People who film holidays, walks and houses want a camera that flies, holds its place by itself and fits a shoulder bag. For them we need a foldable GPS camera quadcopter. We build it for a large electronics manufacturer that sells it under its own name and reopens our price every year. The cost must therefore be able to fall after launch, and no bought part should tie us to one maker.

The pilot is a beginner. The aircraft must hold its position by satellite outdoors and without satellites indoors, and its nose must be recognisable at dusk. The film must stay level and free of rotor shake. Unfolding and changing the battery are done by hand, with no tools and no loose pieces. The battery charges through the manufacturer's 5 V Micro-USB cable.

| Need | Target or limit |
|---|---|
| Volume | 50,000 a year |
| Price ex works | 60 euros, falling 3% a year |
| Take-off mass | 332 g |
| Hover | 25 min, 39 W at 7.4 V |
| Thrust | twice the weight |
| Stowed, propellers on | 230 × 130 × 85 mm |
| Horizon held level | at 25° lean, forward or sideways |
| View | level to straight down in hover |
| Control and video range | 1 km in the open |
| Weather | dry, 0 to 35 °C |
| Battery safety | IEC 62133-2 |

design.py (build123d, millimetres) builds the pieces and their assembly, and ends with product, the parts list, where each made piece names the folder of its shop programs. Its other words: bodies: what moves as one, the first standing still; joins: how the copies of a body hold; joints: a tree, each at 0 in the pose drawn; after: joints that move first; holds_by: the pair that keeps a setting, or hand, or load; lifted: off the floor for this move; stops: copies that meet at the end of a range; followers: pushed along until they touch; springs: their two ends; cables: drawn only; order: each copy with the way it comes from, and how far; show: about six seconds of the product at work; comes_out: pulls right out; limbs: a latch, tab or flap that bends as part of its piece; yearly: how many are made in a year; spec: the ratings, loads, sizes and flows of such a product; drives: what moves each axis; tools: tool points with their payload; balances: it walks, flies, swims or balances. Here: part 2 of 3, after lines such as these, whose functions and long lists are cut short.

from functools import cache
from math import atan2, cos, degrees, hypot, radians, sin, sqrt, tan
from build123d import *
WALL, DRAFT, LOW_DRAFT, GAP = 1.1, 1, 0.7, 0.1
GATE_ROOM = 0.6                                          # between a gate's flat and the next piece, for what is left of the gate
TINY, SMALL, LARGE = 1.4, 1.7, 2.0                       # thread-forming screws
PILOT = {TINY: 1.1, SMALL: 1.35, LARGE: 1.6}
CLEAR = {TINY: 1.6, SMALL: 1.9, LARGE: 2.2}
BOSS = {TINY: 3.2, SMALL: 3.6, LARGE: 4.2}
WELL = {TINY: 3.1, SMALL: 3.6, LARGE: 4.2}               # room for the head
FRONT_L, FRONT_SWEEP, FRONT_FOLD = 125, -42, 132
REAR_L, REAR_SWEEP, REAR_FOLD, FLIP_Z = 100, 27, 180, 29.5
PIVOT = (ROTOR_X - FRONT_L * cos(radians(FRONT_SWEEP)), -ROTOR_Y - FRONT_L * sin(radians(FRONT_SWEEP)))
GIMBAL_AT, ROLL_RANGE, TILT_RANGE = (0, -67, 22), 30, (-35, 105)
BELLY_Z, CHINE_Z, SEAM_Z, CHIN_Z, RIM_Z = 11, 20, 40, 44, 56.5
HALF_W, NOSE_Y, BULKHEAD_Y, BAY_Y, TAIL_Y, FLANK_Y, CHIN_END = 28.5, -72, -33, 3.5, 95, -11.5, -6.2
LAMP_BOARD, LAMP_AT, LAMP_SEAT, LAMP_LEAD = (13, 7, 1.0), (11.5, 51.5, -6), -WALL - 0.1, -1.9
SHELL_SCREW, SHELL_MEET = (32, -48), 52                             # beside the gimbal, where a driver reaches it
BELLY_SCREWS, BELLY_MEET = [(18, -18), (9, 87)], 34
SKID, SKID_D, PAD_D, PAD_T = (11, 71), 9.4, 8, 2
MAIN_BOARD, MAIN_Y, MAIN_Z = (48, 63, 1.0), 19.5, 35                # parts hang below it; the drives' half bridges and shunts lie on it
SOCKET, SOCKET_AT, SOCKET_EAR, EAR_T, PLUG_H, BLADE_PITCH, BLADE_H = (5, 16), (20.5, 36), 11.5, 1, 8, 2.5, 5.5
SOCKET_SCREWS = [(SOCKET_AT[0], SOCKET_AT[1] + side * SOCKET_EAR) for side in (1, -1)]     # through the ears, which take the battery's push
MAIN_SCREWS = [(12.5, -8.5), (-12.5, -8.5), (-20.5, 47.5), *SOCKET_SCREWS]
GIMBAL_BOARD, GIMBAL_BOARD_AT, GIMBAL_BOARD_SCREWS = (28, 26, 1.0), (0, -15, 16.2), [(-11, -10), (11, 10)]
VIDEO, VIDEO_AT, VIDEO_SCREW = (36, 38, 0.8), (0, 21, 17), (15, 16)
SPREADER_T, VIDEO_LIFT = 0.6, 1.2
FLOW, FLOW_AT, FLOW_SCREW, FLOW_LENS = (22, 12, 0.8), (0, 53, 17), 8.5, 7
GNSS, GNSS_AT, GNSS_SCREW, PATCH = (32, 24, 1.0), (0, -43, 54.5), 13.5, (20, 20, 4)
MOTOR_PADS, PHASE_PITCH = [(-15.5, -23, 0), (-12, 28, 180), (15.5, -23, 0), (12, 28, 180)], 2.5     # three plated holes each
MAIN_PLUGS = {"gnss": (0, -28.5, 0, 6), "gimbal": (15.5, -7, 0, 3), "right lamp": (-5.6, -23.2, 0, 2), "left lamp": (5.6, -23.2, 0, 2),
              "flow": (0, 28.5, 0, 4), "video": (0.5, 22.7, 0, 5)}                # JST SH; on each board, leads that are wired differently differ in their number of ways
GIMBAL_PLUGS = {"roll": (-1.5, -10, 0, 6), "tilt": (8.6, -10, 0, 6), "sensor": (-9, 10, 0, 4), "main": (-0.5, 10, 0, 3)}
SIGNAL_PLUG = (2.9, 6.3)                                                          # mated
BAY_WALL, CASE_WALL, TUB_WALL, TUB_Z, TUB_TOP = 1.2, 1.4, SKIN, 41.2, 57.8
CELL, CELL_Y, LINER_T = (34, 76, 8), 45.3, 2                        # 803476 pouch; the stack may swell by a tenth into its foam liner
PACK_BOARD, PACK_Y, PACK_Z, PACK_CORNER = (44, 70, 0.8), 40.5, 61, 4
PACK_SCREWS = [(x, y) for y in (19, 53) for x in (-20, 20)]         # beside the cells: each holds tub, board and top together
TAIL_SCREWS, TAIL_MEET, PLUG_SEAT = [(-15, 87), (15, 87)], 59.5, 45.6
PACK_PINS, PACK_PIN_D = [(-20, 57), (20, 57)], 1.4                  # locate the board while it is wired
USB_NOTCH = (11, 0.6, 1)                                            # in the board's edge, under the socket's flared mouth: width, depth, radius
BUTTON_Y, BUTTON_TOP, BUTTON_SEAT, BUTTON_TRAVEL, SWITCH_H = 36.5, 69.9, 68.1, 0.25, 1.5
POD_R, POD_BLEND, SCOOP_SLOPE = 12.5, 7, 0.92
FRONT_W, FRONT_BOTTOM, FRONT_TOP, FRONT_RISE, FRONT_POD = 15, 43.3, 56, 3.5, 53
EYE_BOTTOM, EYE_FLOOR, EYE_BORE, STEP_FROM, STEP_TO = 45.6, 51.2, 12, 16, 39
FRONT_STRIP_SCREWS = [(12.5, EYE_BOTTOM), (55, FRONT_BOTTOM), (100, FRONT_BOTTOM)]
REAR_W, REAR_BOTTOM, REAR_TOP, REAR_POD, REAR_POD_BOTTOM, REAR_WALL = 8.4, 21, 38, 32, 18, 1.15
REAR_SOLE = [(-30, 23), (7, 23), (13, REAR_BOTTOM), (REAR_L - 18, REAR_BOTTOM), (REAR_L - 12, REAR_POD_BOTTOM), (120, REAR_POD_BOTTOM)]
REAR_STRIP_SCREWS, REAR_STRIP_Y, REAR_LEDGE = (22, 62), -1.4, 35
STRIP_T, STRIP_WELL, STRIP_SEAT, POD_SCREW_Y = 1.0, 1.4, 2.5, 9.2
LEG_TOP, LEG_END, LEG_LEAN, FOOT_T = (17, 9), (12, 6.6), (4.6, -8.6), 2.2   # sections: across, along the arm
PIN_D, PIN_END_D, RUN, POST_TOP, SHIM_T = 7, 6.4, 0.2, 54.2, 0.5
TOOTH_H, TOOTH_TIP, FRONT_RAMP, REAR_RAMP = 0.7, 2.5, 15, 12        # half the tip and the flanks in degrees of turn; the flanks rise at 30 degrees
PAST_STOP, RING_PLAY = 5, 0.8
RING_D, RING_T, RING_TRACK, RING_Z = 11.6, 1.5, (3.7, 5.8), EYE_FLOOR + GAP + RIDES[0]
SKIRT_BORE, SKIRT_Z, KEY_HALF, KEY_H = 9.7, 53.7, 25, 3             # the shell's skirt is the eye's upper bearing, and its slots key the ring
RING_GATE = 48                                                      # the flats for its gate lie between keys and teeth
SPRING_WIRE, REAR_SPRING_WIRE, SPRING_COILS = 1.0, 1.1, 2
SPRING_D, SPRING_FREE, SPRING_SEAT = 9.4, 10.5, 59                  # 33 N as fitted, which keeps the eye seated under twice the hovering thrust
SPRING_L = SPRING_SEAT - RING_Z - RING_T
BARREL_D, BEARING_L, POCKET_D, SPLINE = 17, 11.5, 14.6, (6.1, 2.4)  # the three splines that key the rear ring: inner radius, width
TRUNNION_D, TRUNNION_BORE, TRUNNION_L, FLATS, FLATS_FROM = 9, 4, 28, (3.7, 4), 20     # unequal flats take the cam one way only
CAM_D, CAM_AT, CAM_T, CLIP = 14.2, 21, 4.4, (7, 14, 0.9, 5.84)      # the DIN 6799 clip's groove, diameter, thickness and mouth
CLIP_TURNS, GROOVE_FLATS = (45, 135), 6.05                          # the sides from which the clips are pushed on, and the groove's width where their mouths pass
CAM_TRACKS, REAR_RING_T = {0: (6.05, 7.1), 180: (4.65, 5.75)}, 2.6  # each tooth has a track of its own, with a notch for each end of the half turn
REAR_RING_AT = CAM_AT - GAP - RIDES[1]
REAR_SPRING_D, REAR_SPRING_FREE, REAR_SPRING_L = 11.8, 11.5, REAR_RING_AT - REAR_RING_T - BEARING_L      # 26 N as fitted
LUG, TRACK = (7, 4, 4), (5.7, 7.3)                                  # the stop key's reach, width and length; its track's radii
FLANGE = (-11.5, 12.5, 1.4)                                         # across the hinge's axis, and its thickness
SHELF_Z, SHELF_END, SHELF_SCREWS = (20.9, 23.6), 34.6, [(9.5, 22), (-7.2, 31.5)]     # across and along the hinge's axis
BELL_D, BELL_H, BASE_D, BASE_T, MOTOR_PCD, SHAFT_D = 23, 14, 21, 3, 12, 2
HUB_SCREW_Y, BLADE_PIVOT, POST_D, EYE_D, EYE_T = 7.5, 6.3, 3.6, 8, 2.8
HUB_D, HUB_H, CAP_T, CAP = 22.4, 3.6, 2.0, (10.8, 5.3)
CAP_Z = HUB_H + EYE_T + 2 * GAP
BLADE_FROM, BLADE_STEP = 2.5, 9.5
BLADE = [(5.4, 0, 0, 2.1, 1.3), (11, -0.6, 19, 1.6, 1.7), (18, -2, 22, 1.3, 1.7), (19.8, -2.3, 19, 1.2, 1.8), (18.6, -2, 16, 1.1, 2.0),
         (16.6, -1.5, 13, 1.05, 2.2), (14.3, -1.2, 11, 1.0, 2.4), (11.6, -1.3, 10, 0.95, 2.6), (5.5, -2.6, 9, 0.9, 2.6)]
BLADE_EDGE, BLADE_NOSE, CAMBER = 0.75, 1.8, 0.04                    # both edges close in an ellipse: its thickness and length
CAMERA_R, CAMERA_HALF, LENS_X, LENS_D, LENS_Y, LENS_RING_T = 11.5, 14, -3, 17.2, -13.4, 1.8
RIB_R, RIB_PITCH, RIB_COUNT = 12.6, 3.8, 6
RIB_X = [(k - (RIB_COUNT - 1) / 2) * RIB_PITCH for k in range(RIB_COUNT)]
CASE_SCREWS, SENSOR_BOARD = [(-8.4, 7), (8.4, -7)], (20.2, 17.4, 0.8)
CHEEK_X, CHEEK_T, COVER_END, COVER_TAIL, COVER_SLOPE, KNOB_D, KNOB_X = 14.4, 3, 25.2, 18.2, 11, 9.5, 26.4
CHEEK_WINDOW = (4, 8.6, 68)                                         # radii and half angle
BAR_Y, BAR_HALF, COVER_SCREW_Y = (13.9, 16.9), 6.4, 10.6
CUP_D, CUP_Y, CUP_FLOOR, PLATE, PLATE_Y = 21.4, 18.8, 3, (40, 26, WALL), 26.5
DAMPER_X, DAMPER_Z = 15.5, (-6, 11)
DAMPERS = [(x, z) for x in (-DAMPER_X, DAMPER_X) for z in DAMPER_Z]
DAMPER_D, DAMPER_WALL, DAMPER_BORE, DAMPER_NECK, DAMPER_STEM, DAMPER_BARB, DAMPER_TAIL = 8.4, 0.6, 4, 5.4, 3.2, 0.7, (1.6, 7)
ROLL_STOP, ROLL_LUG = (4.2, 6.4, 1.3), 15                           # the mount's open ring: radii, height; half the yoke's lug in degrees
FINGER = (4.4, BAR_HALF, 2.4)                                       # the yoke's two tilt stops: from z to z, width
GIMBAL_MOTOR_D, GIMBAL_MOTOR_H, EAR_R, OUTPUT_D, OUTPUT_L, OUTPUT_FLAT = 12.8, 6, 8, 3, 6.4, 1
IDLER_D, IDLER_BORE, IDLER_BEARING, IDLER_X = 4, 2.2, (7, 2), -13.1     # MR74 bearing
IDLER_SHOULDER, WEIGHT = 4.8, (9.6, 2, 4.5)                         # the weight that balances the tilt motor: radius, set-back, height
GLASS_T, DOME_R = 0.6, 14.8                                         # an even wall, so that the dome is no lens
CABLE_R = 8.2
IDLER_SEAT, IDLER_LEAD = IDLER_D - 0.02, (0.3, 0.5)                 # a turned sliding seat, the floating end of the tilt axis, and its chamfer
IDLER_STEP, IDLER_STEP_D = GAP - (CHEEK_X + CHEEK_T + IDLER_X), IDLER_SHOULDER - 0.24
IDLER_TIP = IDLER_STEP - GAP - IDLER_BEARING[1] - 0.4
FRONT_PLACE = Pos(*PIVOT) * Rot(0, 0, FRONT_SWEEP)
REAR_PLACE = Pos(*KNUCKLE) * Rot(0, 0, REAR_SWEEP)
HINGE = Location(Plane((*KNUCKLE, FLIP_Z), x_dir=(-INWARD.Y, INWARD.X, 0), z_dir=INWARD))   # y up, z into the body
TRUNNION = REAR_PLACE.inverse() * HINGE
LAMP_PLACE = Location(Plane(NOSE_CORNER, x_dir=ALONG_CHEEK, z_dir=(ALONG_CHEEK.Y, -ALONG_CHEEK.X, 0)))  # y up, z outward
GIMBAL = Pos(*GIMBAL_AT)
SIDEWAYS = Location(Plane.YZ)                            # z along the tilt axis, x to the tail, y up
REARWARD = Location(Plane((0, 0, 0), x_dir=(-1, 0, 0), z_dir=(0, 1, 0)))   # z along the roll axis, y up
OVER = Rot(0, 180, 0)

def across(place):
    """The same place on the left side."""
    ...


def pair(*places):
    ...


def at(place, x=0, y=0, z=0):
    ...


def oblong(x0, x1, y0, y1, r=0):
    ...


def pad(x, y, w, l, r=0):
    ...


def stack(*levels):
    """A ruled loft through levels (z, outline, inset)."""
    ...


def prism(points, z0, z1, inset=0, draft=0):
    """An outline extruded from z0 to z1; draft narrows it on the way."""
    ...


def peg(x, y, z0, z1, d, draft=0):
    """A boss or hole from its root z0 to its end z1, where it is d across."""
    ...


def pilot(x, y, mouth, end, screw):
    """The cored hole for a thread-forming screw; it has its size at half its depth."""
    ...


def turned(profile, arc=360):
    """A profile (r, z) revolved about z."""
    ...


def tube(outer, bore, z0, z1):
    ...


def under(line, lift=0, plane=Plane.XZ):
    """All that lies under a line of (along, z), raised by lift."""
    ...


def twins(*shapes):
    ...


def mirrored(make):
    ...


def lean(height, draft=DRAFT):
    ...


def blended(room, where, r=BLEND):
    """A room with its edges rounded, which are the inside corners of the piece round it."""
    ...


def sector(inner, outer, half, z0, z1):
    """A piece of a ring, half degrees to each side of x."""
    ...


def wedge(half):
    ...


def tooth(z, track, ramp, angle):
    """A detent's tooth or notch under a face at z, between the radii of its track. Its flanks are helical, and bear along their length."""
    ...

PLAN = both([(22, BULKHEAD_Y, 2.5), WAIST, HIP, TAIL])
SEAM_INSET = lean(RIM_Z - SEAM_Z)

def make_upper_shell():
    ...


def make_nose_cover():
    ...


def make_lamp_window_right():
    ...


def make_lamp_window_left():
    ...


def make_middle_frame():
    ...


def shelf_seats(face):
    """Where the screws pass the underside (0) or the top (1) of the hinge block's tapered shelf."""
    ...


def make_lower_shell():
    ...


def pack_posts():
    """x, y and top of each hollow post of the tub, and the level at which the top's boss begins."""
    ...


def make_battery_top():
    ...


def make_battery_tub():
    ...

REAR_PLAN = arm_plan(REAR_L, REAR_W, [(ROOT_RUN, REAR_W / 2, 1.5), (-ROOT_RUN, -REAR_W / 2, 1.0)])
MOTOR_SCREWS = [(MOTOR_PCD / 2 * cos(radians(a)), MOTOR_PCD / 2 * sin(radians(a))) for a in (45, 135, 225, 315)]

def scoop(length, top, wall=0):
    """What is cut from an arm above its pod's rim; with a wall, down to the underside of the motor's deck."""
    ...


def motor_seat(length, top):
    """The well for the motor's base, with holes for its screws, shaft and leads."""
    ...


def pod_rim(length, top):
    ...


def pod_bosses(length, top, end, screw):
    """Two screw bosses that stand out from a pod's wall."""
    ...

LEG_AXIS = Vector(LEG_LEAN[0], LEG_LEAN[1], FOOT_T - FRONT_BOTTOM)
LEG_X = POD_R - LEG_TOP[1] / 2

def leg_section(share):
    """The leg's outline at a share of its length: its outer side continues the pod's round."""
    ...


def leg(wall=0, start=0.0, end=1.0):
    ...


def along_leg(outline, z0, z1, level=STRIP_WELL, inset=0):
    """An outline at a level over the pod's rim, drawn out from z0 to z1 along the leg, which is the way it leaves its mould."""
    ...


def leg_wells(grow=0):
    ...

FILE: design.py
def make_leg_right():
    with BuildPart() as piece:
        add(leg())
        r, hole = POD_R - WALL - 0.45, CLEAR[SMALL] / 2 + 0.15
        add(along_leg(pad(0, 0, 2 * r, 2 * r, r), 0, STRIP_SEAT, STRIP_SEAT / 2))          # the plate that closes the pod
        add([leg(WALL, 0, 1.02), along_leg(leg_section(0), 0, 3, 0, WALL), *leg_wells()], mode=Mode.SUBTRACT)
        add([along_leg(pad(0, side * (POD_SCREW_Y + 1.5), 2 * hole, 2 * hole + 3, hole), 0, 3, 2) for side in (1, -1)], mode=Mode.SUBTRACT)
    return piece.part


def make_leg_left():
    return mirrored(make_leg_right)


def make_foot():
    sole = [(x - LEG_X - LEG_LEAN[0], y - LEG_LEAN[1], r) for x, y, r in leg_section(1)]
    with BuildPart() as foot:
        add(stack((0, sole, 0.6), (0.7, sole, 0.05), (FOOT_T, sole, 0)))
        add(stack((FOOT_T, sole, WALL - 0.1), (FOOT_T + 1.5, sole, WALL - 0.05), (FOOT_T + 3.5, sole, WALL + 0.4)))    # glued into the leg
    return foot.part


@cache
def rear_bar(wall=0):
    with BuildPart() as bar:
        if wall:
            add(prism(REAR_PLAN, REAR_POD_BOTTOM - 1, REAR_TOP - wall, wall, LOW_DRAFT))
            add(prism(oblong(-20, 20, -20, 20), -15, 2 * wall).moved(TRUNNION * OVER * Rot(DRAFT, 0, 0)), mode=Mode.SUBTRACT)
            add(prism(oblong(-20, 11, -9, 9), REAR_LEDGE - wall, 40, 0, -3), mode=Mode.SUBTRACT)
        else:
            add(stack((REAR_POD_BOTTOM, REAR_PLAN, lean(FLIP_Z - REAR_POD_BOTTOM, LOW_DRAFT)), (FLIP_Z, REAR_PLAN, 0), (REAR_TOP - 0.5, REAR_PLAN, lean(8, LOW_DRAFT)), (REAR_TOP, REAR_PLAN, 0.5)))
            add(stack((REAR_LEDGE, oblong(-20, 5.5, -9, -0.5), 0), (REAR_TOP + 0.5, oblong(-20, 10, -9, 2), 0)), mode=Mode.SUBTRACT)   # the notch at its root
            add(pod_rim(REAR_L, REAR_POD), mode=Mode.SUBTRACT)
        add(scoop(REAR_L, REAR_POD, wall), mode=Mode.SUBTRACT)
    return bar.part


def flatted(z0, z1, play=0):
    """The trunnion's end, whose two flats drive the cam."""
    return peg(0, 0, z0, z1, TRUNNION_D + play) & prism(oblong(-9, 9, -FLATS[1], FLATS[0]), z0, z1, -play / 2)


def make_rear_arm_right():
    r, groove = TRUNNION_D / 2, (CAM_AT + CAM_T, CAM_AT + CAM_T + CLIP[2] + 0.05)
    neck = peg(0, 0, *groove, CLIP[0]) & prism(pad(0, 0, TRUNNION_D, GROOVE_FLATS), *groove).rotate(Axis.Z, CLIP_TURNS[0])
    with BuildPart() as trunnion:                        # a closed tube, through which the motor's leads run
        add([peg(0, 0, -1, BEARING_L, TRUNNION_D, LOW_DRAFT), peg(0, 0, BEARING_L, FLATS_FROM, TRUNNION_D), flatted(FLATS_FROM, TRUNNION_L)])
        add([turned([(r + 0.5, TRUNNION_L - 1), (r + 0.5, TRUNNION_L), (r - 0.5, TRUNNION_L)]), peg(0, 0, *groove, TRUNNION_D + 2).cut(neck)], mode=Mode.SUBTRACT)
        add(prism(oblong(-LUG[0], -3, -LUG[1] / 2, LUG[1] / 2, 0.4), -0.6, LUG[2]))       # the stop key, fast to trunnion and root
    with BuildPart() as arm:
        add(rear_bar())
        inside = [*(prism(pad(x, REAR_STRIP_Y - 2, BOSS[TINY], BOSS[TINY] + 4, 1.5), REAR_BOTTOM + STRIP_SEAT, 40, 0, -LOW_DRAFT) for x in REAR_STRIP_SCREWS),
                  *pod_bosses(REAR_L, REAR_POD, REAR_POD_BOTTOM + STRIP_SEAT, TINY)]
        add(blended(rear_bar(REAR_WALL).cut(*inside), lambda p: p.Z > REAR_BOTTOM + STRIP_SEAT + GAP), mode=Mode.SUBTRACT)
        add(under(REAR_SOLE), mode=Mode.SUBTRACT)
        add(trunnion.part.moved(TRUNNION))
        add([trunnion_bore(), lead_relief()], mode=Mode.SUBTRACT)
        add(motor_seat(REAR_L, REAR_POD), mode=Mode.SUBTRACT)
        add([pilot(x, y, z + STRIP_SEAT, z + 8.3, TINY) for x, y, z in rear_strip_screws()], mode=Mode.SUBTRACT)
    return arm.part


def trunnion_bore(end=TRUNNION_L + 1):
    return peg(0, 0, end, -2 * REAR_WALL - 0.2, TRUNNION_BORE, 0.55).moved(TRUNNION)


def lead_relief(grow=0):
    """Room in the root's wall for the leads to turn into the trunnion."""
    corners = [at(TRUNNION, t, 0, s) for t, s in ((-2.2, -1.2), (-5.2, -2.8), (1, -2.8), (0, -1.2))]
    return prism([(p.X, p.Y) for p in reversed(corners)], REAR_POD_BOTTOM, FLIP_Z + 1.6 + grow, -grow, LOW_DRAFT)


def rear_strip_screws():
    return [*((x, REAR_STRIP_Y, REAR_BOTTOM) for x in REAR_STRIP_SCREWS), *((REAR_L, y, REAR_POD_BOTTOM) for y in (-POD_SCREW_Y + 0.6, POD_SCREW_Y - 0.6))]


def make_rear_arm_left():
    return mirrored(make_rear_arm_right)


def make_rear_strip_right():
    with BuildPart() as strip:
        add(under(REAR_SOLE, WALL))
        add([prism(pad(x, y, 5.4, 6), z + 0.5, z + STRIP_SEAT) for x, y, z in rear_strip_screws()])
        add(prism(REAR_PLAN, 15, 30, REAR_WALL + 1.5 * GAP), mode=Mode.INTERSECT)
        add([under(REAR_SOLE), prism(oblong(-20, 20, -20, 20), -9, 2.4).moved(TRUNNION * OVER), prism(oblong(-20, 2, -9, 9), 15, 30)], mode=Mode.SUBTRACT)
        add(prism(oblong(REAR_L + POD_R - REAR_WALL - GATE_ROOM, 120, -9, 9), 15, 30), mode=Mode.SUBTRACT)      # the gate's flat
        for x, y, z in rear_strip_screws():
            out = 3 if y > 0 else -3
            add([prism(pad(x, y + out / 2, WELL[TINY], WELL[TINY] + 3, 1.5), 15, z + STRIP_WELL), peg(x, y, 15, 30, CLEAR[TINY])], mode=Mode.SUBTRACT)
        with BuildSketch(Plane.XY.offset(15)):           # vents for the motor
            with Locations((REAR_L, 0)), GridLocations(3.2, 0, 5, 1):
                SlotOverall(7, 1.4, rotation=90)
        extrude(amount=6, mode=Mode.SUBTRACT)
    return strip.part


def make_rear_strip_left():
    return mirrored(make_rear_strip_right)


def against_flank(depth):
    """The lower shell's room, depth in from its wall, as the hinge block sees it."""
    return prism(PLAN, SEAM_Z + 10, 10, SEAM_INSET + WALL + GAP + depth - lean(10), DRAFT).moved(HINGE.inverse())


def shelf_holes():
    return [peg(0, 0, SHELF_Z[0] - FLIP_Z - 0.4, 30, CLEAR[LARGE]).moved(Pos(t, 0, s) * Rot(-90, 0, 0)) for t, s in SHELF_SCREWS]


def splines(z0, z1, grow, draft=0):
    r, width = SPLINE
    return [prism(oblong(r, r + 4, -width / 2, width / 2), z0, z1, -grow, draft).rotate(Axis.Z, a) for a in (90, 180, 270)]


def make_hinge_block_right():
    """The round hump on the flank."""
    r, low, high = BARREL_D / 2, SHELF_Z[0] - FLIP_Z, SHELF_Z[1] - FLIP_Z
    with BuildPart() as block:
        add(turned([(0, 0), (r - 0.7, 0), (r - 0.1, 0.6), (r + 0.45, 30), (0, 30)]))
        add(prism(oblong(*FLANGE[:2], low - 0.5, SEAM_Z - FLIP_Z - GAP, 0.5), 0, 36) & against_flank(0))
        add(against_flank(FLANGE[2]), mode=Mode.SUBTRACT)
        add(peg(0, 0, BEARING_L, CAM_AT - GAP, BARREL_D - 0.2, LOW_DRAFT) & prism(oblong(-20, 4.5, -20, 20), BEARING_L, CAM_AT, 0, DRAFT))      # the sleeve round the ring
        shelf = prism([(-9.9, 18), (12.4, 6), (12.1, 24, 2), (-3, SHELF_END, 2), (-9.6, SHELF_END, 2)], 0, 20).moved(Rot(90, 0, 0))
        add(shelf & prism(oblong(-20, 20, low, high), SHELF_END, 0, 0, -LOW_DRAFT) & against_flank(0.8))
        pocket = peg(0, 0, 36, BEARING_L, POCKET_D, LOW_DRAFT).cut(*splines(CAM_AT - GAP, BEARING_L, -0.02, -LOW_DRAFT))
        mouth = TRUNNION_D / 2 + 0.5
        add([pocket, peg(0, 0, -1, BEARING_L, TRUNNION_D + RUN, LOW_DRAFT), turned([(0, 0), (mouth, 0), (0, mouth)])], mode=Mode.SUBTRACT)
        add(stop_track(), mode=Mode.SUBTRACT)
        add(shelf_holes(), mode=Mode.SUBTRACT)
    return block.part


def stop_track():
    """The arc under the bore in which the arm's key runs, and the pocket that cores out the wall above it."""
    (a, b), deep = TRACK, BEARING_L - 2
    ring = turned([(a, -1), (b, -1), (b - lean(deep + 1, LOW_DRAFT), deep), (a + lean(deep + 1, LOW_DRAFT), deep)])
    below, above = prism(oblong(-10, 10, -10, LUG[1] / 2), -1, deep, -0.05, LOW_DRAFT), prism(oblong(-10, 10, LUG[1] / 2 + 2.6, 10), -1, deep, 0, LOW_DRAFT)
    return [ring.fuse(peg(0, 0, -1, LUG[2] + 0.3, a + b)) & below, ring & above]


def make_hinge_block_left():
    return mirrored(make_hinge_block_right)


def make_detent_ring():
    top = RING_T + KEY_H
    with BuildPart() as ring:
        add(tube(RING_D, PIN_END_D + RUN, 0, RING_T))
        add([prism(oblong(EYE_BORE / 2 - GATE_ROOM, RING_D, -4, 4), 0, RING_T).rotate(Axis.Z, RING_GATE + a) for a in (0, 180)], mode=Mode.SUBTRACT)
        add([tooth(-GAP, RING_TRACK, FRONT_RAMP, a) for a in (90, -90)])
        key = stack((RING_T, wedge(KEY_HALF), 0), (top - 0.7, wedge(KEY_HALF), 0), (top, wedge(KEY_HALF - 7), 0)) & tube(RING_D, SKIRT_BORE, RING_T, top)
        add([key, key.rotate(Axis.Z, 180)])
    return ring.part


def make_rear_detent_ring():
    with BuildPart() as ring:
        add(tube(CAM_D, TRUNNION_D + RUN + GAP, 0, REAR_RING_T))
        add([tooth(-GAP, track, REAR_RAMP, a) for a, track in CAM_TRACKS.items()])
        add(splines(-1, REAR_RING_T, GAP + 0.02), mode=Mode.SUBTRACT)
    return ring.part


def make_detent_cam():
    with BuildPart() as cam:
        add(peg(0, 0, 0, CAM_T, CAM_D - 0.1, LOW_DRAFT))
        add(flatted(0, CAM_T, GAP), mode=Mode.SUBTRACT)
        for a, (inner, outer) in CAM_TRACKS.items():
            add([tooth(0, (inner - 0.2, outer + 0.2), REAR_RAMP, a + end).mirror(Plane.XY) for end in (PAST_STOP, -REAR_FOLD - PAST_STOP)], mode=Mode.SUBTRACT)      # open and folded
    return cam.part


def make_detent_spring():
    return make_ring(SPRING_D, SPRING_D - 2 * SPRING_WIRE, SPRING_L)


def make_rear_detent_spring():
    return make_ring(REAR_SPRING_D, REAR_SPRING_D - 2 * REAR_SPRING_WIRE, REAR_SPRING_L)


# ================================================================ propellers
def make_hub():
    with BuildPart() as hub:
        Cylinder(HUB_D / 2, 1.1, align=(Align.CENTER, Align.CENTER, Align.MIN))
        add(prism(pad(0, 0, 2 * BLADE_PIVOT + EYE_D, EYE_D + 0.6, EYE_D / 2), 0.5, HUB_H, 0, 2))
        add([peg(0, y, 0.5, HUB_H - 0.3, 6.2, 2) for y in (-HUB_SCREW_Y, HUB_SCREW_Y)])
        for y in (-HUB_SCREW_Y, HUB_SCREW_Y):
            add([peg(0, y, 5, 1.5, WELL[LARGE]), peg(0, y, -1, 5, CLEAR[LARGE])], mode=Mode.SUBTRACT)
        for x in (-BLADE_PIVOT, BLADE_PIVOT):
            add([peg(x, 0, -1, 1.6, WELL[SMALL]), peg(x, 0, -1, 5, CLEAR[SMALL]), peg(x, 0, 5, HUB_H - 0.8, POST_D + GAP)], mode=Mode.SUBTRACT)
        add(peg(0, 0, -1, 2.2, 4.1), mode=Mode.SUBTRACT)       # centres it on the bell
    return hub.part


def make_hub_cap():
    outline = [(-CAP[0] - 2.4, 0, 3), (-4.6, -CAP[1], 12), (4.6, -CAP[1], 12), (CAP[0] + 2.4, 0, 3), (4.6, CAP[1], 12), (-4.6, CAP[1], 12)]
    with BuildPart() as cap:
        add(stack((CAP_Z, outline, 0), (CAP_Z + CAP_T - 0.5, outline, 0.1), (CAP_Z + CAP_T, outline, 0.7)))
        add(prism(pad(0, 0, 2 * BLADE_PIVOT - EYE_D - 1.2, EYE_D, 1), CAP_Z, HUB_H, 0, 2))     # the web between the blades' eyes
        for x in (-BLADE_PIVOT, BLADE_PIVOT):
            add(peg(x, 0, CAP_Z, HUB_H - 0.8, POST_D - 0.08, LOW_DRAFT))
            add(peg(x, 0, 0, CAP_Z + CAP_T - 0.9, PILOT[SMALL]), mode=Mode.SUBTRACT)
    return cap.part


def blade_curve(k, row, face, reach=1.0):
    """A line of the blade's section from its trailing to its leading edge; face 1 is the top, -1 the underside, 0 the middle."""
    chord, offset, pitch, thick, height = row
    rise, bulge = chord / 2 * sin(radians(pitch)), CAMBER * chord * (k > 0) + face * (thick - BLADE_EDGE) / 2
    spot = lambda u, lift: Vector(BLADE_FROM + k * BLADE_STEP, offset + u * chord / 2 * cos(radians(pitch)), height + u * rise + face * BLADE_EDGE / 2 + lift)
    return Edge.make_bezier(spot(-reach, bulge * (1 - reach ** 2)), spot(0, bulge * (1 + reach ** 2)), spot(reach, bulge * (1 - reach ** 2)))


def make_blade_ccw():
    sections = []
    for k, row in enumerate(BLADE):
        top, bottom = (blade_curve(k, row, face, 1 - 2 * BLADE_NOSE / row[0]) for face in (1, -1))
        nose, tail = (Edge.make_bezier(top @ end, top @ end + (top % end) * run, bottom @ end + (bottom % end) * run, bottom @ end)
                      for end, run in ((1, 4 / 3 * BLADE_NOSE), (0, -4 / 3 * BLADE_NOSE)))
        sections.append(Wire([top, nose, bottom, tail]))
    with BuildPart() as blade:
        add(Solid.make_loft(sections))
        Cylinder(EYE_D / 2, EYE_T, align=(Align.CENTER, Align.CENTER, Align.MIN))
        add(peg(0, 0, -1, 4, POST_D + RUN), mode=Mode.SUBTRACT)
    return blade.part


def make_blade_cw():
    return mirrored(make_blade_ccw)


# ================================================================ gimbal
def teardrop(r, tail):
    """The barrel's end from the side: round in front, drawn out to the yoke behind."""
    corner = r * tan(radians(COVER_SLOPE / 2))
    half = r - (tail - corner) * tan(radians(COVER_SLOPE))
    return [(-r, -r, r), (corner, -r, r), (tail, -half, 2.2), (tail, half, 2.2), (corner, r, r), (-r, r, r)]


def barrel_end(wall=0):
    r = CAMERA_R
    return stack((CHEEK_X - bool(wall), teardrop(r, COVER_TAIL), wall), (20, teardrop(r - 0.08, COVER_TAIL - 0.1), wall),
                 (23.1 - 0.4 * wall, teardrop(r - 0.13, COVER_TAIL - 2.2), wall), (COVER_END - wall, teardrop(r - 2.3, COVER_TAIL - 6), 0.6 * wall))


def make_barrel_cover():
    seat = CHEEK_X + CHEEK_T
    with BuildPart() as cover:
        add(barrel_end())
        add(turned([(0, COVER_END - 0.5), (KNOB_D / 2, COVER_END - 0.5), (KNOB_D / 2, COVER_END + 0.5), (KNOB_D / 2 - 0.6, KNOB_X), (0, KNOB_X)]))
        room = barrel_end(WALL).fuse(peg(0, 0, 20, KNOB_X - WALL, KNOB_D - 2.6, DRAFT)).cut(peg(COVER_SCREW_Y, 0, 30, seat, WELL[TINY] + 2, DRAFT))
        add(blended(room, lambda p: p.Z > 21), mode=Mode.SUBTRACT)
        add([peg(COVER_SCREW_Y, 0, 30, seat + 1, WELL[TINY], DRAFT), peg(COVER_SCREW_Y, 0, 10, 30, CLEAR[TINY])], mode=Mode.SUBTRACT)
    return cover.part


def output_shaft(z0, z1, play=0):
    """The gimbal motors' shaft, with its flat toward +x."""
    return peg(0, 0, z0, z1, OUTPUT_D + play) & prism(oblong(-5, OUTPUT_FLAT + play / 2, -5, 5), z0, z1)


def yoke_room(grow=0):
    """The room between the yoke's cheeks."""
    return prism([(-CHEEK_X - lean(30, LOW_DRAFT), BAR_Y[0] - 30), (CHEEK_X + lean(30, LOW_DRAFT), BAR_Y[0] - 30), (CHEEK_X, BAR_Y[0]), (-CHEEK_X, BAR_Y[0])], -30, 30, -grow)


def cheek_window():
    return sector(*CHEEK_WINDOW, CHEEK_X - 0.5, 20).rotate(Axis.Z, 180)


def make_yoke():
    with BuildPart() as yoke:
        add(twins(prism(teardrop(CAMERA_R, COVER_TAIL), CHEEK_X, CHEEK_X + CHEEK_T, 1.3).moved(SIDEWAYS)))
        add(prism(oblong(-CHEEK_X, CHEEK_X, *BAR_Y), -BAR_HALF, BAR_HALF))
        add(yoke_room(), mode=Mode.SUBTRACT)
        add([s.moved(REARWARD) for s in (peg(0, 0, BAR_Y[1], CUP_Y - 0.4, 7), sector(3, ROLL_STOP[1] - GAP, ROLL_LUG, BAR_Y[1], CUP_Y - 0.4).rotate(Axis.Z, 90))])
        finger = prism(pad(RIB_X[-1], sum(FINGER[:2]) / 2, FINGER[2], FINGER[1] - FINGER[0]), 8, BAR_Y[0]).moved(REARWARD)
        add(twins(finger.cut(peg(0, 0, -20, 20, 2 * CAMERA_R + 0.6).moved(SIDEWAYS))))
        shaft_end = CUP_Y + CUP_FLOOR - OUTPUT_L
        add([s.moved(REARWARD) for s in (output_shaft(shaft_end, 20, GAP), peg(0, 0, 10, 20, 1.8), peg(0, 0, 10, shaft_end - 1, 3.6))], mode=Mode.SUBTRACT)
        add(twins(prism(oblong(CABLE_R - 1.4, 20, BAR_Y[1] - 1.9, 20), -1.1, 1.1)), mode=Mode.SUBTRACT)
        holes = [peg(0, 0, 13, 20, IDLER_SHOULDER + GAP), *(peg(x, y, 13, 20, PILOT[TINY]) for x, y in ((0, EAR_R), (0, -EAR_R), (COVER_SCREW_Y, 0)))]
        holes.append(cheek_window())
        add(twins(*(hole.moved(SIDEWAYS) for hole in holes)), mode=Mode.SUBTRACT)
    return yoke.part


def make_idler_pin():
    r, back_from, height = WEIGHT
    shoulder, tip, seat = IDLER_STEP, IDLER_TIP, IDLER_SEAT / 2
    with BuildPart() as pin:
        add(prism(pad(0, 0, 7, 2 * EAR_R + 3.4, 3), 0, 1))
        add(peg(0, 0, 0, height, 2 * r - 0.3, 2) & prism(oblong(-20, -back_from, -20, 20), 0, height, 0, 2))
        add(turned([(0, 0), (IDLER_SHOULDER / 2, 0), (IDLER_STEP_D / 2, shoulder), (seat, shoulder), (seat, tip + IDLER_LEAD[1]), (seat - IDLER_LEAD[0], tip), (0, tip)]))
        add([peg(0, 0, 1, tip, IDLER_BORE, 2), *(peg(0, y, -1, 2, CLEAR[TINY]) for y in (-EAR_R, EAR_R))], mode=Mode.SUBTRACT)
    return pin.part


def make_gimbal_mount():
    """The roll motor's cup on its plate; z runs to the tail."""
    floor = CUP_Y + CUP_FLOOR
    with BuildPart() as mount:
        add(prism(pad(0, sum(DAMPER_Z) / 2, *PLATE[:2], 4), PLATE_Y, PLATE_Y + PLATE[2]))
        add(peg(0, 0, PLATE_Y + PLATE[2], CUP_Y, CUP_D, DRAFT))
        add(sector(*ROLL_STOP[:2], 180 - ROLL_RANGE - ROLL_LUG, CUP_Y - ROLL_STOP[2], CUP_Y).rotate(Axis.Z, -90))      # its ends stop the yoke
        add([peg(0, 0, 30, floor, CUP_D - 2.1, DRAFT), peg(0, 0, 10, 30, OUTPUT_D + 1.4)], mode=Mode.SUBTRACT)
        add([*(peg(0, y, 10, 30, PILOT[TINY]) for y in (-EAR_R, EAR_R)), *(peg(x, z, 20, 30, DAMPER_NECK) for x, z in DAMPERS)], mode=Mode.SUBTRACT)
        with BuildSketch(Plane.XY.offset(CUP_Y)):        # the leads swing in these slots
            for start in (-ROLL_RANGE, 180 - ROLL_RANGE):
                SlotArc(Edge.make_circle(CABLE_R, start_angle=start - 3, end_angle=start + 2 * ROLL_RANGE + 3), 2.2)
        extrude(amount=CUP_FLOOR, mode=Mode.SUBTRACT)
    return mount.part


DAMPER_L = BULKHEAD_Y + SEAM_INSET + lean(SEAM_Z - GIMBAL_AT[2]) - GIMBAL_AT[1] - PLATE_Y - PLATE[2]


def damper_room():
    """The ball's inside, open through the neck."""
    bore, l, wall = DAMPER_BORE / 2, DAMPER_L, DAMPER_WALL
    with BuildPart() as room:
        with BuildSketch(Plane.XZ):
            with BuildLine():
                Polyline((bore, l - wall - 0.2), (0, l - wall - 0.2), (0, -20), (bore, -20), (bore, wall + 0.2))
                ThreePointArc((bore, wall + 0.2), (DAMPER_D / 2 - wall, l / 2), (bore, l - wall - 0.2))
            make_face()
        revolve(axis=Axis.Z)
    return room.part


def make_damper():
    """Its hollow neck is folded into the mount; its tail draws the stem's barb through the bulkhead."""
    neck, stem, tail, l, grip = DAMPER_NECK / 2, DAMPER_STEM / 2, DAMPER_TAIL[0] / 2, DAMPER_L, WALL + 2 * GAP
    with BuildPart() as damper:
        with BuildSketch(Plane.XZ):
            with BuildLine():
                Polyline((neck + 0.2, 0.9), (neck + 0.5, 0.5), (neck + 0.5, 0), (neck, 0), (neck, -WALL), (neck + DAMPER_BARB, -WALL), (neck + DAMPER_BARB, -WALL - 0.5), (neck - GAP, -WALL - 1.6), (0, -WALL - 1.6),
                         (0, l + grip + DAMPER_TAIL[1]), (tail, l + grip + DAMPER_TAIL[1]), (tail, l + grip + 2.4), (stem + DAMPER_BARB, l + grip + 0.5), (stem + DAMPER_BARB, l + grip),
                         (stem, l + grip), (stem, l), (neck, l), (neck + 0.2, l - 0.9))
                ThreePointArc((neck + 0.2, l - 0.9), (DAMPER_D / 2, l / 2), (neck + 0.2, 0.9))
            make_face()
        revolve(axis=Axis.Z)
        add(damper_room(), mode=Mode.SUBTRACT)
    return damper.part


def barrel(wall, way, r=CAMERA_R):
    """Half of the camera's barrel, ahead of the tilt axis (way -1) or behind it."""
    sides = prism(pad(0, 0, 2 * CAMERA_HALF, 40), -way * bool(wall), way * 15, wall, DRAFT).moved(REARWARD)
    return peg(0, 0, -20, 20, 2 * (r - wall)).moved(SIDEWAYS) & sides


def camera_seats():
    """The seat of the idler bearing and the flatted hole for the tilt motor's shaft."""
    funnel = peg(0, 0, CAMERA_HALF + 0.5, CAMERA_HALF - 0.3, OUTPUT_D, 45)
    return [s.moved(SIDEWAYS) for s in (peg(0, 0, IDLER_X, IDLER_X + IDLER_BEARING[1], IDLER_BEARING[0]), peg(0, 0, -15, -9, IDLER_BEARING[0] - 1.2), output_shaft(9, 15, GAP), funnel)]


def camera_half(way):
    pads = [oblong(-IDLER_X - IDLER_BEARING[1] - 0.9, 16, -IDLER_BEARING[0] / 2 - WALL, IDLER_BEARING[0] / 2 + WALL), oblong(-16, -10.4, -OUTPUT_D, OUTPUT_D)]
    hubs = [prism(outline, -way, way * 15, lean(1), -DRAFT).moved(REARWARD) for outline in pads]
    with BuildPart() as half:
        add(barrel(0, way))
        add([barrel(WALL, way).cut(*hubs), *camera_seats()], mode=Mode.SUBTRACT)
    return half.part


def make_camera_front():
    with BuildPart() as case:
        add(camera_half(-1))
        add(peg(-LENS_X, 0, -3, LENS_Y, LENS_D - 0.2, DRAFT).moved(REARWARD).cut(barrel(WALL / 2, -1)))
        add([peg(x, z, -11, 0, BOSS[TINY], LOW_DRAFT).moved(REARWARD) & barrel(WALL / 2, -1) for x, z in CASE_SCREWS])
        add([peg(-LENS_X, 0, -5, LENS_Y + WALL, LENS_D - 2.6, DRAFT).moved(REARWARD), peg(-LENS_X, 0, -5, -20, 11).moved(REARWARD)], mode=Mode.SUBTRACT)
        add([pilot(x, z, 0, -5, TINY).moved(REARWARD) for x, z in CASE_SCREWS], mode=Mode.SUBTRACT)
    return case.part

def make_camera_back():
    with BuildPart() as case:
        add(camera_half(1))
        # The two outer ribs are cut back behind; their ends meet the yoke's fingers and stop the tilt
        ends = [prism(oblong(0, 20, *span), -20, 20).rotate(Axis.Z, -tilt) for span, tilt in zip(((FINGER[1], 20), (-20, FINGER[0])), TILT_RANGE)]
        for x in RIB_X:
            rib = turned([(CAMERA_R - 0.5, x - 1.5), (RIB_R, x - 1.1), (RIB_R, x + 1.1), (CAMERA_R - 0.5, x + 1.5)], 180).rotate(Axis.Z, -90)
            add([piece.moved(SIDEWAYS) for piece in ([rib & end for end in ends] if abs(x) == RIB_X[-1] else [rib])])
        add([peg(x, z, 11, SENSOR_BOARD[2], WELL[TINY] + 1.8, DRAFT).moved(REARWARD) & barrel(WALL / 2, 1) for x, z in CASE_SCREWS])
        add([s.moved(REARWARD) for x, z in CASE_SCREWS for s in (peg(x, z, 15, SENSOR_BOARD[2] + 1, WELL[TINY], DRAFT), peg(x, z, 0, 15, CLEAR[TINY]))], mode=Mode.SUBTRACT)
    return case.part


def make_lens_ring():
    r = LENS_D / 2 - 0.2
    with BuildPart() as ring:
        add(turned([(4.5, -1.1), (5.45, -1.1), (5.45, 0), (r, 0), (r, LENS_RING_T - 0.6), (r - 0.6, LENS_RING_T), (7.1, LENS_RING_T), (7.05, 0.9), (4.5, 0.9)]))
    return ring.part


# ================================================================ boards and sheet
def plate(size, holes, d, r=2):
    with BuildPart() as board:
        with BuildSketch():
            RectangleRounded(size[0], size[1], r)
            if holes:
                with Locations(*holes):
                    Circle(d / 2, mode=Mode.SUBTRACT)
        extrude(amount=size[2])
    return board.part


MAIN_HOLES = [(-x, y - MAIN_Y) for x, y in MAIN_SCREWS]
PACK_HOLES = [(x, y - PACK_Y) for x, y in PACK_SCREWS + PACK_PINS]
VIDEO_HOLES = [(i * VIDEO_SCREW[0], k * VIDEO_SCREW[1]) for i in (1, -1) for k in (1, -1)]
SPREADER, SPREADER_SLOTS = (VIDEO[0] + 2, VIDEO[1] + 2, SPREADER_T), [(x, 0) for x in (-15, -11, 11, 15)]
SPREADER_SLOT = (22, 1.8)


def make_main_board():
    return plate(MAIN_BOARD, MAIN_HOLES, CLEAR[SMALL])


def make_gimbal_board():
    return plate(GIMBAL_BOARD, GIMBAL_BOARD_SCREWS, CLEAR[SMALL])


def make_battery_board():
    width, depth, r = USB_NOTCH
    with BuildPart() as board:
        add(plate(PACK_BOARD, PACK_HOLES, CLEAR[TINY], PACK_CORNER))
        with BuildSketch():
            with Locations((0, depth - PACK_BOARD[1] / 2)):
                RectangleRounded(width, 3 * r, r, align=(Align.CENTER, Align.MAX))
        extrude(amount=PACK_BOARD[2], mode=Mode.SUBTRACT)
    return board.part


def make_lamp_board():
    return plate(LAMP_BOARD, [], 0, 1)


def make_heat_spreader():
    with BuildPart() as spreader:
        add(plate(SPREADER, VIDEO_HOLES, 2.0, 3))
        with BuildSketch():
            with Locations(*SPREADER_SLOTS):
                SlotOverall(*SPREADER_SLOT, rotation=90)
        extrude(amount=SPREADER_T, mode=Mode.SUBTRACT)
    return spreader.part


# ================================================================ bought parts
def block(x, y, size, z=0, r=0):
    return prism(pad(x, y, size[0], size[1], r), z, z + size[2])


def make_screw(d, length, tapping=True):
    """Pan head with a cross recess."""
    r, h, tip = (0.95 * d, 0.83 * d, (0.1 * d, 0.8 * d)) if tapping else (d, 0.8 * d, (0.38 * d, 0.12 * d))
    with BuildPart() as screw:
        add(turned([(0, -length), (tip[0], -length), (d / 2, tip[1] - length), (d / 2, 0), (r, 0), (r, 0.5 * h), (0.62 * r, h), (0, h)]))
        with BuildSketch(Plane.XY.offset(h)):
            Rectangle(d, 0.25 * d)
            Rectangle(0.25 * d, d)
        extrude(amount=-0.5 * h, mode=Mode.SUBTRACT)
    return screw.part


def make_ring(outer, bore, thickness):
    with BuildPart() as ring:
        add(tube(outer, bore, 0, thickness))
    return ring.part


def make_clip(groove, outer, thickness, mouth):
    """DIN 6799 E-clip, open toward +x."""
    with BuildPart() as clip:
        add(tube(outer, groove, 0, thickness))
        add(prism([(0, -mouth / 2), (groove / 2, -mouth / 2), (outer, -0.6 * groove), (outer, 0.6 * groove), (groove / 2, mouth / 2), (0, mouth / 2)], -1, 2), mode=Mode.SUBTRACT)
    return clip.part


MOTOR_TUBE, MOTOR_BEARING, BELL_TOP = (7, 13.4), (5, 2.5), 2.5      # MR52ZZ bearings, 2 x 5 x 2.5


def make_motor_base():
    with BuildPart() as base:
        add(turned([(2.5, 0), (BASE_D / 2 - 0.4, 0), (BASE_D / 2, 0.4), (BASE_D / 2, BASE_T), (MOTOR_TUBE[0] / 2, BASE_T), (MOTOR_TUBE[0] / 2, MOTOR_TUBE[1]), (2.5, MOTOR_TUBE[1]),
                    (2.5, MOTOR_TUBE[1] - MOTOR_BEARING[1]), (2, MOTOR_TUBE[1] - MOTOR_BEARING[1]), (2, MOTOR_BEARING[1]), (2.5, MOTOR_BEARING[1])]))
        with Locations(*MOTOR_SCREWS):
            Cylinder(1, 2 * BASE_T, mode=Mode.SUBTRACT)
        with PolarLocations(8, 4):
            Cylinder(1.8, 2 * BASE_T, mode=Mode.SUBTRACT)
    return base.part


def wound_stator(bore, d, z0, z1, coil):
    """Nine teeth with their coils, which stand out by coil at both ends."""
    r = d / 2
    with BuildPart() as stator:
        add(tube(bore + 0.1 * d, bore, z0, z1))
        for k in range(9):
            shoe = turned([(0.92 * r, z0), (r, z0), (r, z1), (0.92 * r, z1)], 32).rotate(Axis.Z, -16)
            winding = prism(oblong(-0.15 * r, 0.15 * r, z0 - coil, z1 + coil, 0.12 * r), bore / 2 + 0.03 * d, 0.92 * r).moved(SIDEWAYS)
            add([shoe.rotate(Axis.Z, 40 * k), winding.rotate(Axis.Z, 40 * k)])
    return stator.part


def make_motor_stator():
    return wound_stator(MOTOR_TUBE[0], 18, 5.8, 11.8, 1.6)


def make_motor_bell():
    r, top = BELL_D / 2, BASE_T + BELL_H
    with BuildPart() as bell:
        add(turned([(0, -1.1), (1, -1.1), (1, -0.5), (0.75, -0.5), (0.75, -0.05), (1, -0.05), (1, MOTOR_TUBE[1] + 0.05), (1.5, MOTOR_TUBE[1] + 0.05), (1.5, top - BELL_TOP),
                    (r - 0.9, top - BELL_TOP), (r - 0.9, BASE_T + 0.4), (r, BASE_T + 0.4), (r, top - 2.2), (r - 0.12, top - 2.1), (r, top - 2),
                    (r, top - 0.4), (r - 0.4, top), (2, top), (2, top + 1.5), (0, top + 1.5)]))
        add([turned([(9.25, 5.3), (r - 0.8, 5.3), (r - 0.8, 12.3), (9.25, 12.3)], 23).rotate(Axis.Z, 30 * k) for k in range(12)])     # magnets
        add([turned([(4.4, 14), (9.6, 14), (9.6, 18), (4.4, 18)], 46).rotate(Axis.Z, 22 + 90 * k) for k in range(4)], mode=Mode.SUBTRACT)
        add([peg(0, y, top - BELL_TOP, top, 2) for y in (-HUB_SCREW_Y, HUB_SCREW_Y)], mode=Mode.SUBTRACT)
    return bell.part


def make_gimbal_stator():
    with BuildPart() as stator:
        add(prism(pad(0, 0, 10, 2 * EAR_R + 2.8, 4.6), 0, 1))
        add([peg(0, 0, 1, 4.9, 4.8), wound_stator(4.8, 10, 2.3, 4.3, 0.7)])
        add([peg(0, 0, -1, 6, OUTPUT_D + 0.06), *(peg(0, y, -1, 2, CLEAR[TINY]) for y in (-EAR_R, EAR_R))], mode=Mode.SUBTRACT)
    return stator.part


def make_gimbal_rotor():
    r, h = GIMBAL_MOTOR_D / 2, GIMBAL_MOTOR_H
    with BuildPart() as rotor:
        add(turned([(0, -2.5), (OUTPUT_D / 2, -2.5), (OUTPUT_D / 2, -0.4), (2, -0.4), (2, -0.05), (OUTPUT_D / 2, -0.05), (OUTPUT_D / 2, 4.95), (2.2, 4.95), (2.2, h - 0.7),
                    (5.2, h - 0.7), (5.2, 1.4), (r, 1.4), (r, h - 0.4), (r - 0.4, h), (0, h)]))
        add(output_shaft(-OUTPUT_L, -2.5) & peg(0, 0, -2.5, -OUTPUT_L, OUTPUT_D - 0.6, 45))
        add(prism(oblong(OUTPUT_FLAT, 3, -3, 3), -3, -2), mode=Mode.SUBTRACT)
        add(peg(0, 0, -OUTPUT_L, -OUTPUT_L + 3, 1.6), mode=Mode.SUBTRACT)
    return rotor.part


def make_camera_module():     # z runs to the tail
    with BuildPart() as module:
        add(plate(SENSOR_BOARD, CASE_SCREWS, CLEAR[TINY], 1))
        add([block(-LENS_X, 0, (9.5, 9.5, 4), -4, 0.8), peg(-LENS_X, 0, -4, -10, 7), peg(-LENS_X, 0, -10, LENS_Y + 0.2, 8.4)])    # M7 lens in its holder
        add([block(0, -4, (3, 3, 0.8), SENSOR_BOARD[2]), block(-5, 0, (3, 8, 1.2), SENSOR_BOARD[2])])                           # inertial sensor, socket
    return module.part


def make_lens_glass():
    crown = 1.4
    dome, hollow = (sqrt(r * r - (DOME_R - crown + z) ** 2) for r, z in ((DOME_R, GLASS_T), (DOME_R - GLASS_T, 0)))
    with BuildPart() as glass:
        with BuildSketch(Plane.XZ):
            with BuildLine():
                Line((0, crown), (0, crown - GLASS_T))
                RadiusArc((0, crown - GLASS_T), (hollow, 0), DOME_R - GLASS_T)
                Polyline((hollow, 0), (7, 0), (7, GLASS_T), (dome, GLASS_T))
                RadiusArc((dome, GLASS_T), (0, crown), -DOME_R)
            make_face()
        revolve(axis=Axis.Z)
    return glass.part


def make_gnss_module():
    with BuildPart() as module:
        add(plate(GNSS, [(-GNSS_SCREW, 0), (GNSS_SCREW, 0)], CLEAR[SMALL]))
        add([block(0, 0, PATCH, GNSS[2], 2), peg(0, 2, GNSS[2], GNSS[2] + PATCH[2] + 0.6, 2), block(0, -2, (18, 16, 2.4), -2.4), block(0, 9.5, (8, 4, 3), -3)])
    return module.part


def make_video_module():
    with BuildPart() as module:
        add(plate(VIDEO, VIDEO_HOLES, CLEAR[SMALL]))
        add([tube(3.6, CLEAR[SMALL], -VIDEO_LIFT, 0).moved(Pos(x, y)) for x, y in VIDEO_HOLES])
        add(block(0, 0, (15, 15, VIDEO_LIFT), -VIDEO_LIFT))                                # the video chip on its thermal pad
        add([block(-5, 2, (14, 18, 1.8), VIDEO[2]), block(10, 2, (12, 14, 1.4), VIDEO[2]), block(-6, -16, (9, 3.5, 2), VIDEO[2]), block(0, 16, (6, 3.5, 3), VIDEO[2]),
             peg(-15, -9, VIDEO[2], VIDEO[2] + 2, 2.4)])                                   # radio, memory and sockets
    return module.part


def make_flow_module():
    with BuildPart() as module:
        add(plate(FLOW, [(-FLOW_SCREW, 0), (FLOW_SCREW, 0)], CLEAR[TINY]))
        add([block(0, 0, (8.5, 8.5, 2.5), -2.5), peg(0, 0, -2.5, BELLY_Z + 0.3 - FLOW_AT[2], FLOW_LENS), block(0, -3.5, (6, 3, 2), FLOW[2])])
    return module.part


def make_box(size, r=0.5):
    with BuildPart() as box:
        add(block(0, 0, size, 0, r))
    return box.part


def make_connector(width, depth, height):
    with BuildPart() as connector:
        add([block(0, 0, (width, depth, 0.74 * height)), block(0, 0, (width - 1, depth - 0.9, height))])
        add(block(0, depth / 2, (1, 0.8, height), 1), mode=Mode.SUBTRACT)
    return connector.part


BLADES = [(0, (k - 2.5) * BLADE_PITCH) for k in range(6)]      # three for each pole


def ears(z, screw):
    strap = block(0, 0, (BOSS[screw] + 0.6, 2 * SOCKET_EAR + BOSS[screw], EAR_T), z, 1.5)
    return strap.cut(*(peg(0, side * SOCKET_EAR, z, z + EAR_T, CLEAR[screw]) for side in (1, -1)))


def make_battery_socket():
    top = SEAM_Z + WALL - MAIN_Z
    with BuildPart() as socket:
        add([block(0, 0, (*SOCKET, top), 0, 0.5), ears(0, SMALL)])
        add([stack((top, pad(x, y, 2, 0.6), 0), (top + BLADE_H - 1, pad(x, y, 2, 0.6), 0), (top + BLADE_H, pad(x, y, 1, 0.2), 0)) for x, y in BLADES])
    return socket.part


def make_battery_plug():
    with BuildPart() as plug:
        add([block(0, 0, (*SOCKET, PLUG_H), 0, 0.5), ears(PLUG_SEAT - TUB_Z, TINY)])
        add([stack((0, pad(x, y, 3.8, 2), 0), (1.2, pad(x, y, 2.1, 0.66), 0), (BLADE_H + 0.5, pad(x, y, 2.1, 0.66), 0)) for x, y in BLADES], mode=Mode.SUBTRACT)
    return plug.part


def make_switch():
    with BuildPart() as switch:
        add(block(0, 0, (5.1, 5.1, 0.9), 0, 0.5))
        add(peg(0, 0, 0.3, 1, 2.06), mode=Mode.SUBTRACT)
    return switch.part


def make_switch_plunger():
    with BuildPart() as plunger:
        add(peg(0, 0, 0.3 + BUTTON_TRAVEL, SWITCH_H, 2))
    return plunger.part


def make_belly_pad():
    with BuildPart() as foot:
        add(turned([(0, 0), (0, -PAD_T), (0.42 * PAD_D, -PAD_T), (PAD_D / 2, 0)]))
    return foot.part


# ================================================================ where the copies stand
CORNERS = ["front right", "rear right", "front left", "rear left"]
ARMS = pair(FRONT_PLACE, REAR_PLACE)
MOTORS = pair(FRONT_PLACE * Pos(FRONT_L, 0, FRONT_POD - BASE_T), REAR_PLACE * Pos(REAR_L, 0, REAR_POD - BASE_T))
HUB_TURNS, SPINS = (120, -14, -12, 58), (1, -1, -1, 1)              # 1: anticlockwise from above
ROTORS = [Pos(motor.position) * Rot(0, 0, turn) for motor, turn in zip(MOTORS, HUB_TURNS)]
HUBS = [rotor * Pos(0, 0, BASE_T + BELL_H) for rotor in ROTORS]
BLADE_PLACES = [[hub * Rot(0, 0, a) * Pos(BLADE_PIVOT, 0, HUB_H + GAP) for a in (0, 180)] for hub in HUBS]
DETENTS = pair(Pos(*PIVOT, RING_Z) * Rot(0, 0, RING_PLAY), HINGE * Pos(0, 0, REAR_RING_AT) * Rot(0, 0, RING_PLAY) * Rot(180, 0, 0))
RING_TOPS = [place * Pos(0, 0, (RING_T, REAR_RING_T)[k % 2]) for k, place in enumerate(DETENTS)]
CLIPS = [place * Rot(0, 0, turn + 180) for place, turn in zip(pair(HINGE * Pos(0, 0, CAM_AT + CAM_T)), CLIP_TURNS)]
LEG_PLACE = FRONT_PLACE * Pos(FRONT_L, 0)
MAIN_PLACE = Pos(0, MAIN_Y, MAIN_Z) * OVER
GIMBAL_BOARD_PLACE = Pos(*GIMBAL_BOARD_AT)
VIDEO_PLACE = Pos(*VIDEO_AT) * Pos(0, 0, SPREADER_T + VIDEO_LIFT)
LAMP_BOARD_PLACE = LAMP_PLACE * Pos(*LAMP_AT)
ROLL_MOTOR = GIMBAL * REARWARD * Pos(0, 0, CUP_Y + CUP_FLOOR)
TILT_MOTOR = GIMBAL * SIDEWAYS * Pos(0, 0, CHEEK_X + CHEEK_T)
LEFT_END = GIMBAL * SIDEWAYS * Rot(180, 0, 0)
IDLER = LEFT_END * Pos(0, 0, CHEEK_X + CHEEK_T)
LENS = GIMBAL * Pos(LENS_X, LENS_Y) * Rot(90, 0, 0)
SWITCH_PLACE = Pos(0, BUTTON_Y, PACK_Z + PACK_BOARD[2])
CELL_Z = TUB_Z + TUB_WALL
AERIAL = LEG_PLACE * Location(Plane(Vector(LEG_X - LEG_TOP[1] / 2 + WALL, 0, FRONT_BOTTOM) + (LEG_AXIS + Vector((LEG_TOP[1] - LEG_END[1]) / 2, 0, 0)) * 0.42,
                                    x_dir=Vector(0, 1, 0).cross(LEG_AXIS + Vector((LEG_TOP[1] - LEG_END[1]) / 2, 0, 0)).cross(LEG_AXIS + Vector((LEG_TOP[1] - LEG_END[1]) / 2, 0, 0)),
                                    z_dir=(LEG_AXIS + Vector((LEG_TOP[1] - LEG_END[1]) / 2, 0, 0)).cross(Vector(0, 1, 0))))
MAIN_SOCKETS = {name: MAIN_PLACE * Pos(x, y, MAIN_BOARD[2]) * Rot(0, 0, turn) for name, (x, y, turn, _) in MAIN_PLUGS.items()}
GIMBAL_SOCKETS = {name: GIMBAL_BOARD_PLACE * Pos(x, y, GIMBAL_BOARD[2]) * Rot(0, 0, turn) for name, (x, y, turn, _) in GIMBAL_PLUGS.items()}
MOTOR_ENDS = [MAIN_PLACE * Pos(x, y, MAIN_BOARD[2]) for x, y, _ in MOTOR_PADS]


def from_below(x, y, z):
    return Pos(x, y, z) * OVER


def left(point):
    return Vector(-point.X, point.Y, point.Z)


SCREWS = {
    "Motor screw": [motor * from_below(x, y, -(WALL, REAR_WALL)[k % 2]) for k, motor in enumerate(MOTORS) for x, y in MOTOR_SCREWS],
    "Hub screw": [hub * Pos(0, y, 1.5) for hub in HUBS for y in (-HUB_SCREW_Y, HUB_SCREW_Y)],
    "Cap screw": [hub * from_below(x, 0, 1.6) for hub in HUBS for x in (-BLADE_PIVOT, BLADE_PIVOT)],
    "Front strip screw": pair(*(FRONT_PLACE * from_below(x, 0, z + STRIP_WELL) for x, z in FRONT_STRIP_SCREWS)),
    "Rear strip screw": pair(*(REAR_PLACE * from_below(x, y, z + STRIP_WELL) for x, y, z in rear_strip_screws())),
    "Leg screw": pair(*(LEG_PLACE * from_below(0, y, FRONT_BOTTOM + STRIP_WELL) for y in (-POD_SCREW_Y, POD_SCREW_Y))),
    "Pivot screw": pair(from_below(*PIVOT, POST_TOP - 5)),
    "Shell screw": pair(from_below(*SHELL_SCREW, SHELL_MEET - WALL)),
    "Belly screw": pair(*(from_below(x, y, BELLY_MEET - WALL) for x, y in BELLY_SCREWS)),
    "Hinge screw": pair(*map(Pos, shelf_seats(1))),
    "Main board screw": [MAIN_PLACE * Pos(x, y, MAIN_BOARD[2]) for x, y in MAIN_HOLES],
    "Gimbal board screw": [GIMBAL_BOARD_PLACE * Pos(x, y, GIMBAL_BOARD[2]) for x, y in GIMBAL_BOARD_SCREWS],
    "Video screw": [VIDEO_PLACE * Pos(x, y, VIDEO[2]) for x, y in VIDEO_HOLES],
    "GNSS screw": pair(Pos(*GNSS_AT) * Pos(GNSS_SCREW, 0, GNSS[2])),
    "Flow screw": pair(Pos(*FLOW_AT) * Pos(FLOW_SCREW, 0, FLOW[2])),
    "Battery screw": [from_below(x, y, top - TUB_WALL) for x, y, top, _ in pack_posts()],
    "Plug screw": [Pos(x, y, PLUG_SEAT + EAR_T) for x, y in SOCKET_SCREWS],
    "Gimbal motor screw": [place * Pos(0, y, 1) for place in (ROLL_MOTOR, TILT_MOTOR, IDLER) for y in (-EAR_R, EAR_R)],
    "Cover screw": [place * Pos(COVER_SCREW_Y, 0, 1) for place in (TILT_MOTOR, IDLER)],
    "Camera screw": [GIMBAL * REARWARD * Pos(x, z, SENSOR_BOARD[2] + 1) for x, z in CASE_SCREWS],
    "Yoke screw": [ROLL_MOTOR * from_below(0, 0, -OUTPUT_L - 1)],
}
SCREW_SIZES = {"Motor screw": (2, 4, False), "Hub screw": (2, 4, False), "Cap screw": (SMALL, 5.5), "Front strip screw": (TINY, 6), "Rear strip screw": (TINY, 6),
               "Leg screw": (SMALL, 4.5), "Pivot screw": (LARGE, 10), "Shell screw": (LARGE, 7), "Belly screw": (LARGE, 7), "Hinge screw": (LARGE, 8),
               "Main board screw": (SMALL, 5.5), "Gimbal board screw": (SMALL, 4.5), "Video screw": (SMALL, 7), "GNSS screw": (SMALL, 5.5), "Flow screw": (TINY, 4),
               "Battery screw": (TINY, 5), "Plug screw": (TINY, 4), "Gimbal motor screw": (TINY, 4), "Cover screw": (TINY, 4), "Camera screw": (TINY, 6), "Yoke screw": (1.6, 3, False)}


def copies(piece, places):
    return [place * piece for place in places]


def screws(name):
    return copies(make_screw(*SCREW_SIZES[name]), SCREWS[name])


if __name__ == "__main__":
    assembly = Compound(children=[
        make_middle_frame(),  # Middle frame-1
        make_upper_shell(),  # Upper shell-1
        make_nose_cover(),  # Nose cover-1
        make_lower_shell(),  # Lower shell-1
        LAMP_PLACE * make_lamp_window_right(),  # Right lamp window-1
        across(LAMP_PLACE) * make_lamp_window_left(),  # Left lamp window-1
        *copies(make_lamp_board(), pair(LAMP_BOARD_PLACE)),  # Lamp board
        *copies(make_belly_pad(), pair(Pos(*SKID, PAD_T))),  # Belly pad
        MAIN_PLACE * make_main_board(),  # Main board-1
        GIMBAL_BOARD_PLACE * make_gimbal_board(),  # Gimbal board-1
        *copies(make_connector(4, *SIGNAL_PLUG), [MAIN_SOCKETS["right lamp"], MAIN_SOCKETS["left lamp"]]),  # Two-way connector
        *copies(make_connector(5, *SIGNAL_PLUG), [MAIN_SOCKETS["gimbal"], GIMBAL_SOCKETS["main"]]),  # Three-way connector
        *copies(make_connector(6, *SIGNAL_PLUG), [MAIN_SOCKETS["flow"], GIMBAL_SOCKETS["sensor"]]),  # Four-way connector
        MAIN_SOCKETS["video"] * make_connector(7, *SIGNAL_PLUG),  # Five-way connector-1
        *copies(make_connector(8, *SIGNAL_PLUG), [MAIN_SOCKETS["gnss"], GIMBAL_SOCKETS["roll"], GIMBAL_SOCKETS["tilt"]]),  # Six-way connector
        Pos(*SOCKET_AT, MAIN_Z) * make_battery_socket(),  # Battery socket-1
        Pos(*VIDEO_AT) * make_heat_spreader(),  # Heat spreader-1
        VIDEO_PLACE * make_video_module(),  # Video module-1
        Pos(*FLOW_AT) * make_flow_module(),  # Flow camera-1
        Pos(*GNSS_AT) * make_gnss_module(),  # GNSS module-1
        make_battery_top(),  # Battery top-1
        make_battery_tub(),  # Battery tub-1
        *copies(make_box(CELL, 1.5), [Pos(0, CELL_Y, CELL_Z + k * CELL[2]) for k in range(2)]),  # Pouch cell
        Pos(0, CELL_Y, CELL_Z + 2 * CELL[2]) * make_box((*CELL[:2], LINER_T), 1.5),  # Cell liner-1
        Pos(0, PACK_Y, PACK_Z) * make_battery_board(),  # Battery board-1
